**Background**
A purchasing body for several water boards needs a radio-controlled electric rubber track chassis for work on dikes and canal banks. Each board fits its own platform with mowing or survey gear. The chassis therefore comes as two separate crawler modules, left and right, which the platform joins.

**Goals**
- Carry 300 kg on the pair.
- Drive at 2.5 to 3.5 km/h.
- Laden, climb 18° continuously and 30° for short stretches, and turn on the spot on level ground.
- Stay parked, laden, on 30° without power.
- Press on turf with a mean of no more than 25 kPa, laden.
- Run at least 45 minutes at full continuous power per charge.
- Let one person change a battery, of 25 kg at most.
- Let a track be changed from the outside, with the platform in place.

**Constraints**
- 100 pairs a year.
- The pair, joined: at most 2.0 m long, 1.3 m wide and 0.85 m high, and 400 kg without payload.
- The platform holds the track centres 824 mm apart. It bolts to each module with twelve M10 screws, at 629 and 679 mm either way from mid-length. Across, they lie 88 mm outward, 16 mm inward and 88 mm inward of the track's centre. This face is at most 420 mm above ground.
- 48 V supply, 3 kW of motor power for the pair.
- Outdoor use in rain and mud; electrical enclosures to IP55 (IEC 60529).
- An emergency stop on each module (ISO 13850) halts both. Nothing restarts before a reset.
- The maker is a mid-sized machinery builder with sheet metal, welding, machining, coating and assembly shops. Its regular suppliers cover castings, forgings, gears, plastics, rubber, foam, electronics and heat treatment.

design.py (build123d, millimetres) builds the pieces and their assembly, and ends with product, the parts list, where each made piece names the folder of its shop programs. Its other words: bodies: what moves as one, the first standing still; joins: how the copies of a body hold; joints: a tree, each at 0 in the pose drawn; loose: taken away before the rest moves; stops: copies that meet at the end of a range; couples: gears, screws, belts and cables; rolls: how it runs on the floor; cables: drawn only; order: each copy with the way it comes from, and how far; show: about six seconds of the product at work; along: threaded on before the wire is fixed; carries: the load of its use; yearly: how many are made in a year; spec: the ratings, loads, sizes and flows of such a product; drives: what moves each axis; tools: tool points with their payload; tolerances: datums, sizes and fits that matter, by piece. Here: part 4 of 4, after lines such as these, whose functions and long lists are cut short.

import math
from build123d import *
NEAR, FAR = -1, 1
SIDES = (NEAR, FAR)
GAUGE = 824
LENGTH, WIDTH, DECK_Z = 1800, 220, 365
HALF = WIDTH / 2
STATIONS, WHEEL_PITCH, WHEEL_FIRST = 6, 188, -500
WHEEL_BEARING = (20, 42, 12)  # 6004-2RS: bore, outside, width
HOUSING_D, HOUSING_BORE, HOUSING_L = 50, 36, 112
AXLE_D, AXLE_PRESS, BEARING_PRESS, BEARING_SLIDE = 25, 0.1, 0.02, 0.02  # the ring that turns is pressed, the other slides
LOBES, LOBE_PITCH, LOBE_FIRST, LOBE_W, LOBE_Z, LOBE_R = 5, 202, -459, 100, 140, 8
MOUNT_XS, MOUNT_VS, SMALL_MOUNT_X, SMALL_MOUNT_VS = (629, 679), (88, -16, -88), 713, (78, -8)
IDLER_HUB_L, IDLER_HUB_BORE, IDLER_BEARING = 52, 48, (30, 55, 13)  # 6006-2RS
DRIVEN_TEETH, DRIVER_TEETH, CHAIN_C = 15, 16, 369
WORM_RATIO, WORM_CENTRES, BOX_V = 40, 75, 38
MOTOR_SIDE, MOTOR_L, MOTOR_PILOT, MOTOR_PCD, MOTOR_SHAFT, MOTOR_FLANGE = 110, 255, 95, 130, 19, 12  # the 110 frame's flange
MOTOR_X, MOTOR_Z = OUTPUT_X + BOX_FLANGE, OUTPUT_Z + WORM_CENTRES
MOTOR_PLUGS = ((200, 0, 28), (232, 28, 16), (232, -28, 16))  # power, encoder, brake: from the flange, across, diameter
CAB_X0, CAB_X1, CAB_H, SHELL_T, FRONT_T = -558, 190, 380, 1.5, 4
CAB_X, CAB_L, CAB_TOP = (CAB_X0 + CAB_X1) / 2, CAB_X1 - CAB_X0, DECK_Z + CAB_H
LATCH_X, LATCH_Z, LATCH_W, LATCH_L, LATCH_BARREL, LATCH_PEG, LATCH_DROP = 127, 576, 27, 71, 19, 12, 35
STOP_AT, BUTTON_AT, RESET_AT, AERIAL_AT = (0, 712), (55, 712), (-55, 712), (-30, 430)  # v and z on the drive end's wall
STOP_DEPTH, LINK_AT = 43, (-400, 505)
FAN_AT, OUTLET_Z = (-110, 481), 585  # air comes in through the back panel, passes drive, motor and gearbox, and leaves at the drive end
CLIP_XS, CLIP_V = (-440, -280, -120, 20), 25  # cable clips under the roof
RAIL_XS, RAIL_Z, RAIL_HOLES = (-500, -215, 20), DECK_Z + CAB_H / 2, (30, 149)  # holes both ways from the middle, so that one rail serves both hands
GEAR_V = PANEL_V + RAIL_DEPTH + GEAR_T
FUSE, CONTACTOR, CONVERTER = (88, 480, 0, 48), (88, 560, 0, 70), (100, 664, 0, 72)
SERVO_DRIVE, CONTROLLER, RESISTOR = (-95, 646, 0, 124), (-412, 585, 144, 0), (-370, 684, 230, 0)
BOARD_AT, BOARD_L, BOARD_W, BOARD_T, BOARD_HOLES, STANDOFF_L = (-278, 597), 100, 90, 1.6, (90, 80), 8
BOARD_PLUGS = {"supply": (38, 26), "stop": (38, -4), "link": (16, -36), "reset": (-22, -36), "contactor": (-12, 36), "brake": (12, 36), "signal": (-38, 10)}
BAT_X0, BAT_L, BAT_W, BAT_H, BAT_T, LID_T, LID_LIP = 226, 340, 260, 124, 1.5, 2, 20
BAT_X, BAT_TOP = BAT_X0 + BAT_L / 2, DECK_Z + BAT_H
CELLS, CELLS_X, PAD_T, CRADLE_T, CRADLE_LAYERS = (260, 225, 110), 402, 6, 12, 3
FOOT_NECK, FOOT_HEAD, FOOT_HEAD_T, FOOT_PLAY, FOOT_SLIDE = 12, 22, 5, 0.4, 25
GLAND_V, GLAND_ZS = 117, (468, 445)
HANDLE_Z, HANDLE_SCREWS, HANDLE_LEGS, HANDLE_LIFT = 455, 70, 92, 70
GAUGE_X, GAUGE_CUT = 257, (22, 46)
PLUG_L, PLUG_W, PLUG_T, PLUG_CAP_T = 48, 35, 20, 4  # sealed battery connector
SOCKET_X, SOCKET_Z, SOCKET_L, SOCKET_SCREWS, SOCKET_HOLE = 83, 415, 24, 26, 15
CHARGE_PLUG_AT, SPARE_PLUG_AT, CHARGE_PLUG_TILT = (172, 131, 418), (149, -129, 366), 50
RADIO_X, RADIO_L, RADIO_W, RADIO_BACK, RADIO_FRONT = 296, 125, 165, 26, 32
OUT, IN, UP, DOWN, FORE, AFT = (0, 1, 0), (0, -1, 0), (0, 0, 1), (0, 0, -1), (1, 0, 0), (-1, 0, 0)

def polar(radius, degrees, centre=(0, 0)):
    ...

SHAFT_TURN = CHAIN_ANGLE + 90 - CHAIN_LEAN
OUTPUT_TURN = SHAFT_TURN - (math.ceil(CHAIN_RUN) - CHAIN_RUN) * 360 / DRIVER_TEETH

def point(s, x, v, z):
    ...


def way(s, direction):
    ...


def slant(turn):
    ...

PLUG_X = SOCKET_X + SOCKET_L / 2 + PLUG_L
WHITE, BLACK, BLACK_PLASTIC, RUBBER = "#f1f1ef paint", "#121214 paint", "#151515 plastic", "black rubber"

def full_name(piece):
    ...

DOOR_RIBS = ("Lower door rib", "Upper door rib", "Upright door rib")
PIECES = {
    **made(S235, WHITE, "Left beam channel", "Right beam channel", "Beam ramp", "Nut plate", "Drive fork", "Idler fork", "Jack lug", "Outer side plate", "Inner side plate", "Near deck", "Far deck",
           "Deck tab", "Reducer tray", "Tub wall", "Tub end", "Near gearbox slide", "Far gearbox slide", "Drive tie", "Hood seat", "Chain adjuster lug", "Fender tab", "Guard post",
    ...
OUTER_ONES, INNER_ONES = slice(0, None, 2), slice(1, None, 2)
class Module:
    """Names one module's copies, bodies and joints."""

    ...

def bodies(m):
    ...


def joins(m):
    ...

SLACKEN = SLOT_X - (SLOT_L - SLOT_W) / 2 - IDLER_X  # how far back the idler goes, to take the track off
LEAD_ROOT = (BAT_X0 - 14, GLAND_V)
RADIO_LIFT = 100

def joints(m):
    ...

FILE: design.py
def couples(m):
    def by_track(follower, wheel):
        return {"follows": m.name(follower), "drive": m.name("sprocket"), "between": [wheel, m.one("Track sprocket")], "belt": m.one("Track")}

    # Power runs from motor to worm wheel, chain, sprocket and track; the couples are named from the driven joint back
    return [
        {"follows": m.name("gearbox output"), "drive": m.name("sprocket"), "between": m.all("Driving chain sprocket", "Driven chain sprocket"), "belt": m.one("Drive chain")},
        {"follows": m.name("motor"), "drive": m.name("gearbox output"), "ratio": WORM_RATIO, "between": m.all("Worm", "Worm wheel"), "unit": True},
        by_track("idler", m.one("Idler wheel")),
        *[by_track(f"road wheel {k + 1}", m.one("Road wheel", 2 * k)) for k in range(STATIONS)],
    ]


def stops(m):
    return [
        {"joint": m.name("tensioner"), "at": SLACKEN, "between": [m.one("Idler axle"), m.one("Idler fork")]},
        {"joint": m.name("tensioner"), "at": 0, "between": m.all("Idler wheel", "Track")},
        *[{"joint": m.name(f"jack screw {k + 1}"), "at": 0, "between": [m.one("Jack nut", 2 + k), m.one("Jack lug", k)]} for k in range(2)],
        *[{"joint": m.name("handle 1"), "at": at, "between": m.all("Rear handle bail", "Rear handle plate")} for at in (0, HANDLE_LIFT)],
        {"joint": m.name("door"), "at": 0, "between": m.all("Door", "Door gasket")},
        {"joint": m.name("door"), "at": 180, "between": [m.one("Hinge moving leaf"), m.one("Hinge fixed leaf")]},
    ]

def order(m):
    def step(copies, toward, travel):
        return {"put": copies if isinstance(copies, list) else [copies], "from": way(m.s, toward), "travel": travel}

    def way_in(copy, *moves):
        return {"put": [copy], "path": [way(m.s, move) for move in moves]}

    def first(*copies):
        return {"put": list(copies)}

    def both_sides(travel, *pieces, pick=slice(None)):
        return [step([copy for piece in pieces for copy in m.all(piece)[pick][ones]], toward, travel) for ones, toward in ((OUTER_ONES, OUT), (INNER_ONES, IN))]

    def group(name, steps, toward, travel):
        return [{"group": m.name(name), "steps": steps}, step("@" + m.name(name), toward, travel)]

    def saddle(k):
        return group(f"saddle {k + 1}", [first(m.one("Saddle", k)), step(m.all("Saddle doubler")[2 * k:2 * k + 2], DOWN, 40)], UP, 60)

    def keyed(key, k, turn):
        return step(m.one(key, k), slant(turn), 12)

    def plate_screws(ones, toward):
        return [step(m.all(piece)[ones], toward, travel) for piece, travel in (("Hood screw", 25), ("Fender screw", 25), ("Clamp washer", 15), ("Clamp screw", 45))]

    def shaft_screw(k, toward):
        return [step(m.one("Shaft washer", k), toward, 10), step(m.one("Shaft screw", k), toward, 25)]

    one, all_, near = m.one, m.all, m.s == NEAR
    rings = ("Idler bearing outer ring", "Idler bearing inner ring")
    undercarriage = [
        first(m.inner_beam), step(all_("Nut plate", "Beam ramp"), OUT, 60), step(all_("Bearing housing"), OUT, 130), step(m.outer_beam, OUT, 70),
        *both_sides(40, "Drive fork", "Idler fork"), *both_sides(20, "Jack lug"), step(all_("Drive tie"), OUT, 200),
        step(all_("Wheel axle"), OUT, 160), *both_sides(50, "Wheel bearing outer ring", "Wheel bearing inner ring"), *both_sides(35, "Wheel shim"),
        *both_sides(60, "Road wheel"), *both_sides(15, "Wheel washer"), *both_sides(25, "Wheel screw"),
        *group("sprocket wheel", [first(one("Sprocket hub")), step(all_("Track sprocket"), OUT, 50), step(all_("Sprocket screw"), OUT, 45)], AFT, 200),
        *group("drive shaft", [first(one("Drive shaft")), keyed("Long key", 0, SHAFT_TURN)], OUT, 160), *both_sides(150, "Hub spacer"),
        *both_sides(140, "Flange bearing housing", "Flange bearing outer ring", "Flange bearing inner ring"), *both_sides(35, "Flange bearing screw"),
        *shaft_screw(1, IN), step(all_("Chain spacer"), OUT, 80),
        *group("idler wheel", [first(one("Idler hub")), *[step(all_(piece), OUT, 50) for piece in ("Idler wheel", "Hub sleeve", "Clamp ring", "Hub screw")], *both_sides(30, *rings),
                               step(all_("Idler axle"), OUT, 160), *both_sides(100, "Idler circlip"), *both_sides(15, "Axle cup"),
                               step(all_("Jack screw"), AFT, 70), step(all_("Jack nut")[:2], AFT, 45), step(all_("Jack nut")[2:], AFT, 35)], FORE, 280),
        *[s for k in range(LOBES) for s in saddle(k)], step(all_("Saddle screw"), UP, 25), step(all_("Slide shoe"), UP, 20), *[step(all_(piece), UP, 70) for piece in ("Shoe sleeve", "Shoe washer", "Shoe screw")],
    ]
    tub = [first(one("Reducer tray")), *[step(wall, UP, 20) for wall in all_("Tub wall")], step(all_("Tub end"), FORE, 20)]
    hood = [
        first(m.deck), step(all_("Deck nut"), DOWN, 20), *group("tub", tub, DOWN, 50), step(all_("Inner side plate"), IN, 20), step(one("Hood seat", 1), OUT, 20), step(all_("Window pad"), OUT, 20),
    ]
    outer_plate = [first(one("Outer side plate")), step(all_("Guard post", "Upper guard post"), OUT, 20), step([one("Hood seat"), *all_("Deck tab")], IN, 20)]
    gearbox = [
        first(*all_("Worm gearbox case", "Worm wheel", "Worm")), step(all_("Foot nut")[OUTER_ONES], IN, 20), step(all_("Foot nut")[INNER_ONES], OUT, 20),
        *group("slide", [first(m.slide), step(all_("Chain adjuster lug"), UP, 20)], DOWN, 80), step(all_("Foot screw"), DOWN, 35),
    ]
    rails = [s for k in range(len(RAIL_XS)) for s in group(f"rail {k + 1}", [first(one("Gear rail", k)), step(all_("Rail nut")[2 * k:2 * k + 2], IN, 20)], OUT, 220)]
    cabinet = [
        first(one("Cabinet front")), step(all_("Hinge nut")[:4], IN, 20), step(all_("Door rebate"), IN, 20),
        *group("shell", [first(m.shell), step(all_("Clinch nut"), OUT, 10), step(all_("Cabinet sill"), IN, 30), *rails], IN, 20),
        step(all_("Door gasket"), OUT, 10), step(all_("Shaft pad"), IN, 20), step(all_("Cable clip"), DOWN, 20), step(all_("Outlet filter"), AFT, 20), step(all_("Hole plug"), FORE, 10),
        step(all_("Emergency stop button body", "Emergency stop button head"), AFT, 30), step(all_("Emergency stop button nut"), FORE, 20), step(all_("Emergency stop button contacts"), FORE, 20),
        step(all_("Power button", "Reset button"), AFT, 40), step(all_("Power button nut", "Reset button nut"), FORE, 40), *[step("Radio receiver-1", AFT, 20), step("Receiver nut-1", FORE, 20)] * near,
    ]
    door = [
        first(one("Door")), step(all_("Hinge nut")[4:], IN, 20), step(all_(*DOOR_RIBS), IN, 20), step(all_("Latch body", "Latch handle"), OUT, 20), step(all_("Latch nut"), IN, 20),
        *[step(all_("Hinge fixed leaf", "Hinge moving leaf", pick=slice(k, k + 1)), OUT, 20) for k in range(2)], step(all_("Hinge screw")[4:], OUT, 15),
    ]
    electrics = [
        first(one("Gear plate")), step(all_("Board standoff"), IN, 20), step(all_("Interlock board"), OUT, 20), step(all_("Board screw"), OUT, 15),
        step(all_("Fuse holder", "Contactor", "DC converter", "Servo drive", "Brake resistor") + ["Drive controller-1"] * near, OUT, 20),
        step(all_("Unit screw") + [f"{full_name('Controller screw')}-{k}" for k in (1, 2)] * near, OUT, 60),
    ]
    back = [first(one("Back panel")), step(all_("Battery socket", "Filter fan") + [one("Cable gland")], IN, 70), step(all_("Socket screw") + [one("Gland nut")], OUT, 20)]
    lid = [first(one("Battery lid")), step(all_("Lid nut")[OUTER_ONES], IN, 10), step(all_("Lid nut")[INNER_ONES], OUT, 10), step(all_("Charge gauge"), UP, 20), step(all_("Lid pad"), DOWN, 30)]
    battery = [
        first(m.box), step(all_("Battery ear"), AFT, 20), step(all_("Battery foot"), DOWN, 20), step(all_("Battery screw"), UP, 140),
        *[step(layer, UP, 140) for layer in all_("Cell cradle", "Cell pad")], step(all_("Cable gland")[1:], AFT, 20), step(all_("Gland nut")[1:], FORE, 20),
        step(all_("Rating plate"), OUT, 10), step(all_("Breather patch"), IN, 10),
        step(all_("Rear handle plate", "Rear handle bail"), AFT, 20), step(all_("Handle screw")[:2], FORE, 20), step(all_("Handle plate", "Handle bail"), FORE, 20), step(all_("Handle screw")[2:], AFT, 20),
        step(all_("Battery pack"), UP, 130), *group("battery lid", lid, UP, 30), *both_sides(15, "Lid screw"),
    ]
    return [
        *undercarriage, *group("hood", hood, IN, 300),
        {"put": all_("Track"), "in_place": "wound"},  # an endless band, levered on from the open side with the idler drawn back
        *[s for k, toward in enumerate((AFT, FORE)) for s in group(f"fender {k + 1}", [first(one("Fender", k)), step(all_("Fender tab")[2 * k:2 * k + 2], (-toward[0], 0, 0), 30)], toward, 100)],
        *plate_screws(INNER_ONES, IN), *group("outer plate", outer_plate, OUT, 100), *plate_screws(OUTER_ONES, OUT), step(all_("Deck screw"), UP, 20),
        *group("gearbox", gearbox, UP, 100), step(all_("Slide washer"), UP, 60), step(all_("Slide screw"), UP, 80), step(all_("Chain adjuster screw"), FORE, 80),
        step(all_("Motor case", "Motor rotor"), FORE, 70), step(all_("Motor screw"), FORE, 260),
        *group("cabinet", cabinet, UP, 220), step(all_("Cabinet screw"), UP, 20),
        *group("output shaft", [first(one("Output shaft")), keyed("Long key", 1, OUTPUT_TURN)], OUT, 150), *shaft_screw(3, IN),
        *[keyed("Short key", k, turn + 180 * (k % 2)) for k, turn in enumerate((SHAFT_TURN, SHAFT_TURN, OUTPUT_TURN, OUTPUT_TURN))],
        step(all_("Driven chain sprocket", "Driving chain sprocket"), OUT, 50), *shaft_screw(0, OUT), *shaft_screw(2, OUT),
        {"put": all_("Drive chain"), "in_place": "wound"},  # laid round both sprockets and closed by its connecting link
        *group("guard", [first(one("Guard face")), step(all_("Guard rim"), IN, 20)], OUT, 70), step(all_("Guard screw", "Upper guard screw"), OUT, 25),
        *group("electrics", electrics, OUT, 220), step(all_("Gear plate screw"), OUT, 20),
        *group("door leaf", door, OUT, 40), step(all_("Hinge screw")[:4], OUT, 15), way_in(one("Latch cam"), (0, -30, 0), (-30, 0, 0), (0, 0, SOCKET_Z - LATCH_Z), (0, -230, 0)),
        *group("back", back, IN, 100), step(all_("Back panel screw"), IN, 20),
        {"group": m.name("battery"), "steps": battery}, way_in("@" + m.name("battery"), (FOOT_SLIDE, 0, 0), (0, 0, 30)), step(all_("Ear screw"), UP, 40),
        step(all_("Battery plug"), FORE, 20), step(all_("Charging plug"), OUT, 40), step(all_("Spare outlet plug"), IN, 40),
        step(one("Plug cap"), AFT, 20), step(one("Plug cap", 1), DOWN, 20),
    ]


# Rails, in each module
#   48 V, 40 Ah battery; 37 A rated, 75 A peak; 16 mm2: plug, slow 60 A fuse, contactor with precharge, servo drive, and back.
#   The charging plug and the spare outlet, which is crimped into the main leads under glue-lined shrink sleeves, are 16 mm2 too, behind the pack's own 80 A fuse. Neither pole is tied to the frame.
#   What a full or cold pack can't take downhill goes, above 57 V, through the drive's chopper into the brake resistor; 2 x 2.5 mm2 and its thermal switch.
#   48 V control, 5 A fuse; 0.75 mm2: power button, converter.
#   24 V, 3 A from the converter, which limits its current: filter fan (0.8 A); interlock board, which feeds the contactor's coil (0.25 A), the brake (0.7 A), and the drive's logic and the controller (0.5 A).
#   5 V from the servo drive: encoder. 5 V from the controller: radio receiver.
# Motor: servo drive, 3 x 10 mm2 shielded. Encoder: the drive's encoder input. Brake and contactor: switches on the interlock board.
# Stop buttons: one contact of each lies in each module's stop loop, through the link cable, whose loop cores are screened one by one; an open loop drops the board's relay,
#   and with it the contactor, the enable and the brake. They stay off until the module's reset button is pressed; the controller then waits for a zero command.
#   The contactor's mirror contact comes back to the board in the coil's cable, which has four cores. The board accepts a reset only while that contact is closed, so not with a welded contactor.
#   The link cable is crossed: pins 4 and 8, and 6 and 10, change places from end to end; all others run straight through.
# Commands: receiver, controller, CAN to the near drive, and through both boards and the link cable to the far drive. Gauge: the pack's fused signal lead.
def cable(s, d, colour, *route, end="frame"):
    through = [["frame", point(s, x, v, z), way(s, direction)] for x, v, z, direction in route]
    through[-1][0] = end
    return {"d": d, "finish": f"{colour} rubber", "through": through}


def board_plug(s, name, lift=0):
    x, y = BOARD_PLUGS[name]
    return BOARD_AT[0] + x, GEAR_V + STANDOFF_L + BOARD_T + lift, BOARD_AT[1] - s * y


LEAD_D, TERMINAL_V = 6.9, GEAR_V + 15  # 16 mm2
DRIVE_FRONT, DRIVE_REAR = (SERVO_DRIVE[0] + 100, GEAR_V + 20), (SERVO_DRIVE[0] - 95, GEAR_V + 31)  # x and v of the drive's two terminal rows


def into_drive(z):
    """Straight onto the drive's rear row."""
    return (DRIVE_REAR[0], DRIVE_REAR[1] + 12, z, IN), (*DRIVE_REAR, z, IN)


def cables(m):
    s, stud = m.s, TERMINAL_V
    pack, gland, back = CELLS_X - CELLS[0] / 2, LEAD_ROOT[0], -HALF - PLUG_T / 2
    power, encoder, brake = [(MOTOR_X + x + d / 2 + 12, BOX_V + s * y, MOTOR_Z + MOTOR_SIDE / 2 + 15) for x, y, d in MOTOR_PLUGS]
    fuse, button, stop = (FUSE[0], GEAR_V + 30, FUSE[1]), CAB_X0 + 30, (CAB_X0 + STOP_DEPTH, *STOP_AT)
    converter, socket, between = CONVERTER[0] + 37, 8 - HALF, (FUSE[1] + CONTACTOR[1]) / 2
    tilt = polar(7, CHARGE_PLUG_TILT)

    def from_board(name, rise):
        return (*board_plug(s, name), OUT), (*board_plug(s, name, rise), OUT)

    def under_roof(lane, first, last):
        """Through the clips from one to another."""
        k = math.copysign(1, last - first)
        return [(x, CLIP_V + 6 * lane - 9, CAB_TOP - SHELL_T - 6, (k, 0, 0)) for x in (CLIP_XS[first] - 15 * k, CLIP_XS[last] + 15 * k)]

    def over_motor(plug):
        """From a plug of the motor, back toward the drive end."""
        return (*plug, FORE), (plug[0] + 25, plug[1], plug[2] + 25, UP), (plug[0], plug[1], plug[2] + 50, AFT)

    found = []
    for k, colour, z in zip((1, -1), ("red", "black"), GLAND_ZS):
        found += [
            cable(s, LEAD_D, colour, (pack, 20 - GLAND_V, z, AFT), (BAT_X0 + 7, -GLAND_V, z, AFT), (gland, -GLAND_V, z, AFT), (PLUG_X + 12, back, SOCKET_Z + k * 9, AFT), (PLUG_X, back, SOCKET_Z + k * 9, AFT)),
            cable(s, LEAD_D, colour, (pack, GLAND_V - 20, z, AFT), (BAT_X0 + 7, GLAND_V, z, AFT), (gland, GLAND_V, z, AFT),
                  (CHARGE_PLUG_AT[0], CHARGE_PLUG_AT[1] - k * tilt[0], CHARGE_PLUG_AT[2] + k * tilt[1], AFT), end=m.name("charging plug")),
            cable(s, LEAD_D, colour, (PLUG_X + 3, back - 3, SOCKET_Z + k * 7, FORE), (PLUG_X + 24, back - 9 - k * 5, SOCKET_Z + k * 3.5 - 22, DOWN),
                  (SPARE_PLUG_AT[0], SPARE_PLUG_AT[1] - k * 6, SPARE_PLUG_AT[2], DOWN)),
        ]
    return found + [
        cable(s, 3, "grey", (pack, 60, 430, AFT), (GAUGE_X, 45, 430, IN), (GAUGE_X, 0, BAT_TOP - 14, UP)),
        cable(s, LEAD_D, "red", (SOCKET_X, socket, SOCKET_Z + 3.5, OUT), (SOCKET_X - 29, stud, SOCKET_Z + 3.5, AFT), (FUSE[0] - 76, stud, FUSE[1] - 31, UP), (FUSE[0] - 45, stud, FUSE[1], FORE)),
        cable(s, LEAD_D, "red", (FUSE[0] + 45, stud, FUSE[1], FORE), (FUSE[0] + 76, stud, between, UP), (CONTACTOR[0] + 38, stud, CONTACTOR[1], AFT)),
        cable(s, LEAD_D, "red", (CONTACTOR[0] - 38, stud, CONTACTOR[1], AFT), (CONTACTOR[0] - 60, stud + 2, CONTACTOR[1] + 26, UP), (*DRIVE_FRONT, CONTACTOR[1] + 52, AFT)),
        cable(s, LEAD_D, "black", (SOCKET_X, socket, SOCKET_Z - 3.5, OUT), (SOCKET_X - 22, -50, SOCKET_Z - 3.5, (-1, 1, 0)), (34, -44, 450, UP), (34, -52, 600, UP), (*DRIVE_FRONT, 630, AFT)),
        cable(s, 12, "orange", (*DRIVE_FRONT, 665, FORE), (46, -26, 660, OUT), (8, 28, 615, (-1, 0.3, -0.9)), (-70, BOX_V, power[2], AFT), (*power, AFT)),
        cable(s, 6, "green", *over_motor(encoder), *into_drive(615)),
        cable(s, 5, "grey", *over_motor(brake), (*board_plug(s, "brake", 40), IN), (*board_plug(s, "brake"), IN)),
        cable(s, 6, "white", (RESISTOR[0] + 107.5, stud, RESISTOR[1], FORE), (-236, -46, RESISTOR[1], OUT), (-213, -22, RESISTOR[1], FORE), *into_drive(RESISTOR[1])),
        cable(s, 4, "grey", (*fuse, OUT), (fuse[0], -15, FUSE[1] + 45, UP), (fuse[0] - 10, CLIP_V + 3, 690, UP), *under_roof(2, 3, 0), (button, BUTTON_AT[0], BUTTON_AT[1] - 4, AFT)),
        cable(s, 4, "grey", (converter, stud, CONVERTER[1], FORE), (170, -30, 690, (0, 1, 1)), *under_roof(3, 3, 0), (button, BUTTON_AT[0], BUTTON_AT[1] + 4, AFT)),
        cable(s, 4, "grey", (converter - 74, stud, CONVERTER[1] - 22, AFT), (49, -52, 630, (0, 1, -1)), (10, -30, 570, (-1, 0, -1)), (FAN_AT[0] + 75, -55, 545, AFT)),
        cable(s, 3, "black", (SOCKET_X + 4, socket, SOCKET_Z, OUT), (130, -60, SOCKET_Z, FORE), (174, -60, 470, UP), (174, -60, 615, UP), (converter, stud, CONVERTER[1] - 14, AFT)),
        cable(s, 4, "grey", *from_board("supply", 40), (-320, CLIP_V - 3, 690, UP), *under_roof(1, 1, 3), (158, -35, 712, (0, -1, -1)), (converter, stud, CONVERTER[1] + 14, AFT)),
        cable(s, 4, "grey", *from_board("contactor", 50), (-330, CLIP_V - 9, 695, UP), *under_roof(0, 1, 3), (150, -10, 650, DOWN), (CONTACTOR[0] + 32, GEAR_V + 45, CONTACTOR[1], AFT)),
        cable(s, 5, "yellow", *from_board("stop", 50), (-340, 0, 660, (-1, 0, 0.6)), (*stop, AFT)),
        cable(s, 4, "blue", *from_board("reset", 35), (-400, -22, 680, (-1, 0, 0.6)), (button, *RESET_AT, AFT)),
        cable(s, 5, "grey", *from_board("signal", 25), (-255, -18, 630, FORE), *into_drive(640)),
        cable(s, 6, "black", *from_board("link", 25), (-320, -30, 555, (-1, 0, -1)), (LINK_AT[0], -75, LINK_AT[1], IN), (LINK_AT[0], -HALF - 14, LINK_AT[1], IN)),
    ]


def bearing_seats(d, z, band):
    """The band lies on the size as drawn, which has the interference or the play."""
    return {"general": "ISO 2768-mK", "datums": [[d / 2, 0, z]], "features": [{"at": [d / 2, 0, k * z], "size": band, "ra": 0.8} for k in (-1, 1)]}


MODULES = [Module(s) for s in SIDES]
SOCKETS = [(CONTROLLER[0] + k * 40, GEAR_V + 36, CONTROLLER[1]) for k in (-1, 0, 1)]
LINK_Y = GAUGE / 2 - HALF - 14
SHARED_CABLES = [
    {"d": 6, "finish": RUBBER, "through": [["frame", [LINK_AT[0], y, z], [0, 1, 0]] for y, z in ((-LINK_Y, LINK_AT[1]), (0, LINK_AT[1] - 70), (LINK_Y, LINK_AT[1]))]},
    cable(NEAR, 4, "grey", (*SOCKETS[0], OUT), (-470, -30, 560, DOWN), (-495, -42, 470, (-0.4, 0, -1)), (CAB_X0 + 10, *AERIAL_AT, AFT)),
    cable(NEAR, 5, "grey", (*SOCKETS[2], OUT), (-335, -10, 620, (1, 0, 0.8)), (-230, -8, 660, FORE), *into_drive(660)),
]
REDUCTION = WORM_RATIO * DRIVEN_TEETH / DRIVER_TEETH
PAYLOAD = 300  # kg on the pair
TRANSMITTER = ["Transmitter back-1", "Transmitter front-1", "Transmitter stop knob-1"]

product = {
    "name": "Rubber track robot chassis",
    "yearly": 100,
    "pieces": PIECES,
    # The buyer's platform makes one frame of the two modules; tracks and chains, which run round, are counted with it
    "bodies": {"frame": [], **{body: copies for m in MODULES for body, copies in bodies(m).items()}, "transmitter": TRANSMITTER},
    "joins": [join for m in MODULES for join in joins(m)],
    "joints": [*[joint for m in MODULES for joint in joints(m)],  # the transmitter only lies on the far battery, and is taken in hand to drive
               {"name": "transmitter", "type": "slide", "on": "frame", "moves": "transmitter", "at": point(FAR, RADIO_X, 0, BAT_TOP), "axis": list(UP), "range": [0, RADIO_LIFT], "loose": True}],
    "couples": [couple for m in MODULES for couple in couples(m)],
    "stops": [stop for m in MODULES for stop in stops(m)],
    # Rated: 4.8 N m, 76% in the worm gear, 97% in the chain; the gearbox then gives 146 of its 165 N m. The servo drive holds the current to twice that, for seconds.
    # The worm starts at 48%, so below 100 rpm the drive allows 12 N m, which is 210 at the sprocket.
    # At the rated torque the chain pulls 3.6 of its 44.5 kN, the keys bear 83 MPa at most, and the cabinet's air warms by 18 K.
    "drives": [{"joint": m.name("sprocket"), "by": m.all("Motor case", "Motor rotor"), "rated": 133, "peak": 266, "speed": round(3000 * 6 / REDUCTION), "brake": True} for m in MODULES],
    "rolls": {"along": list(FORE), "wheels": [[m.name("sprocket"), m.one("Track sprocket")] for m in MODULES]},
    "tools": [{"on": m.deck, "at": point(m.s, k * MOUNT_XS[0], 0, DECK_Z), "payload_kg": PAYLOAD / 4} for m in MODULES for k in (-1, 1)],
    "tolerances": {
        "Bearing housing": bearing_seats(WHEEL_BEARING[1] + BEARING_SLIDE, (HOUSING_L - WHEEL_BEARING[2]) / 2, "H7"),
        "Idler hub": bearing_seats(IDLER_BEARING[1] - BEARING_PRESS, (IDLER_HUB_L - IDLER_BEARING[2]) / 2, "H6"),
        "Wheel axle": bearing_seats(WHEEL_BEARING[0] + BEARING_PRESS / 2, (HOUSING_L - WHEEL_BEARING[2]) / 2, "js6"),
    },
    "carries": [{"on": [m.deck for m in MODULES], "newtons": round(PAYLOAD * 9.81)}],
    "cables": [*[c for m in MODULES for c in cables(m)], *SHARED_CABLES],
    "order": [*order(MODULES[0]), {"group": "far module", "steps": order(MODULES[1])}, {"put": ["@far module"], "from": [0, 1, 0], "travel": 100},
              {"put": TRANSMITTER, "from": list(UP), "travel": 40}],
    "show": [{"move": {"roll": 900}, "seconds": 2}, {"move": {"roll": 0}, "seconds": 2},
             {"move": {"near latch": 90, "near charging plug": -90}, "seconds": 0.5}, {"move": {"near door": 120}, "seconds": 1.5}],
    "spec": {"size": [LENGTH, None, CAB_TOP], "grams": 300000, "volts": 48, "watts": 3000, "ip": 55, "use": "vehicle, outdoor"},
}
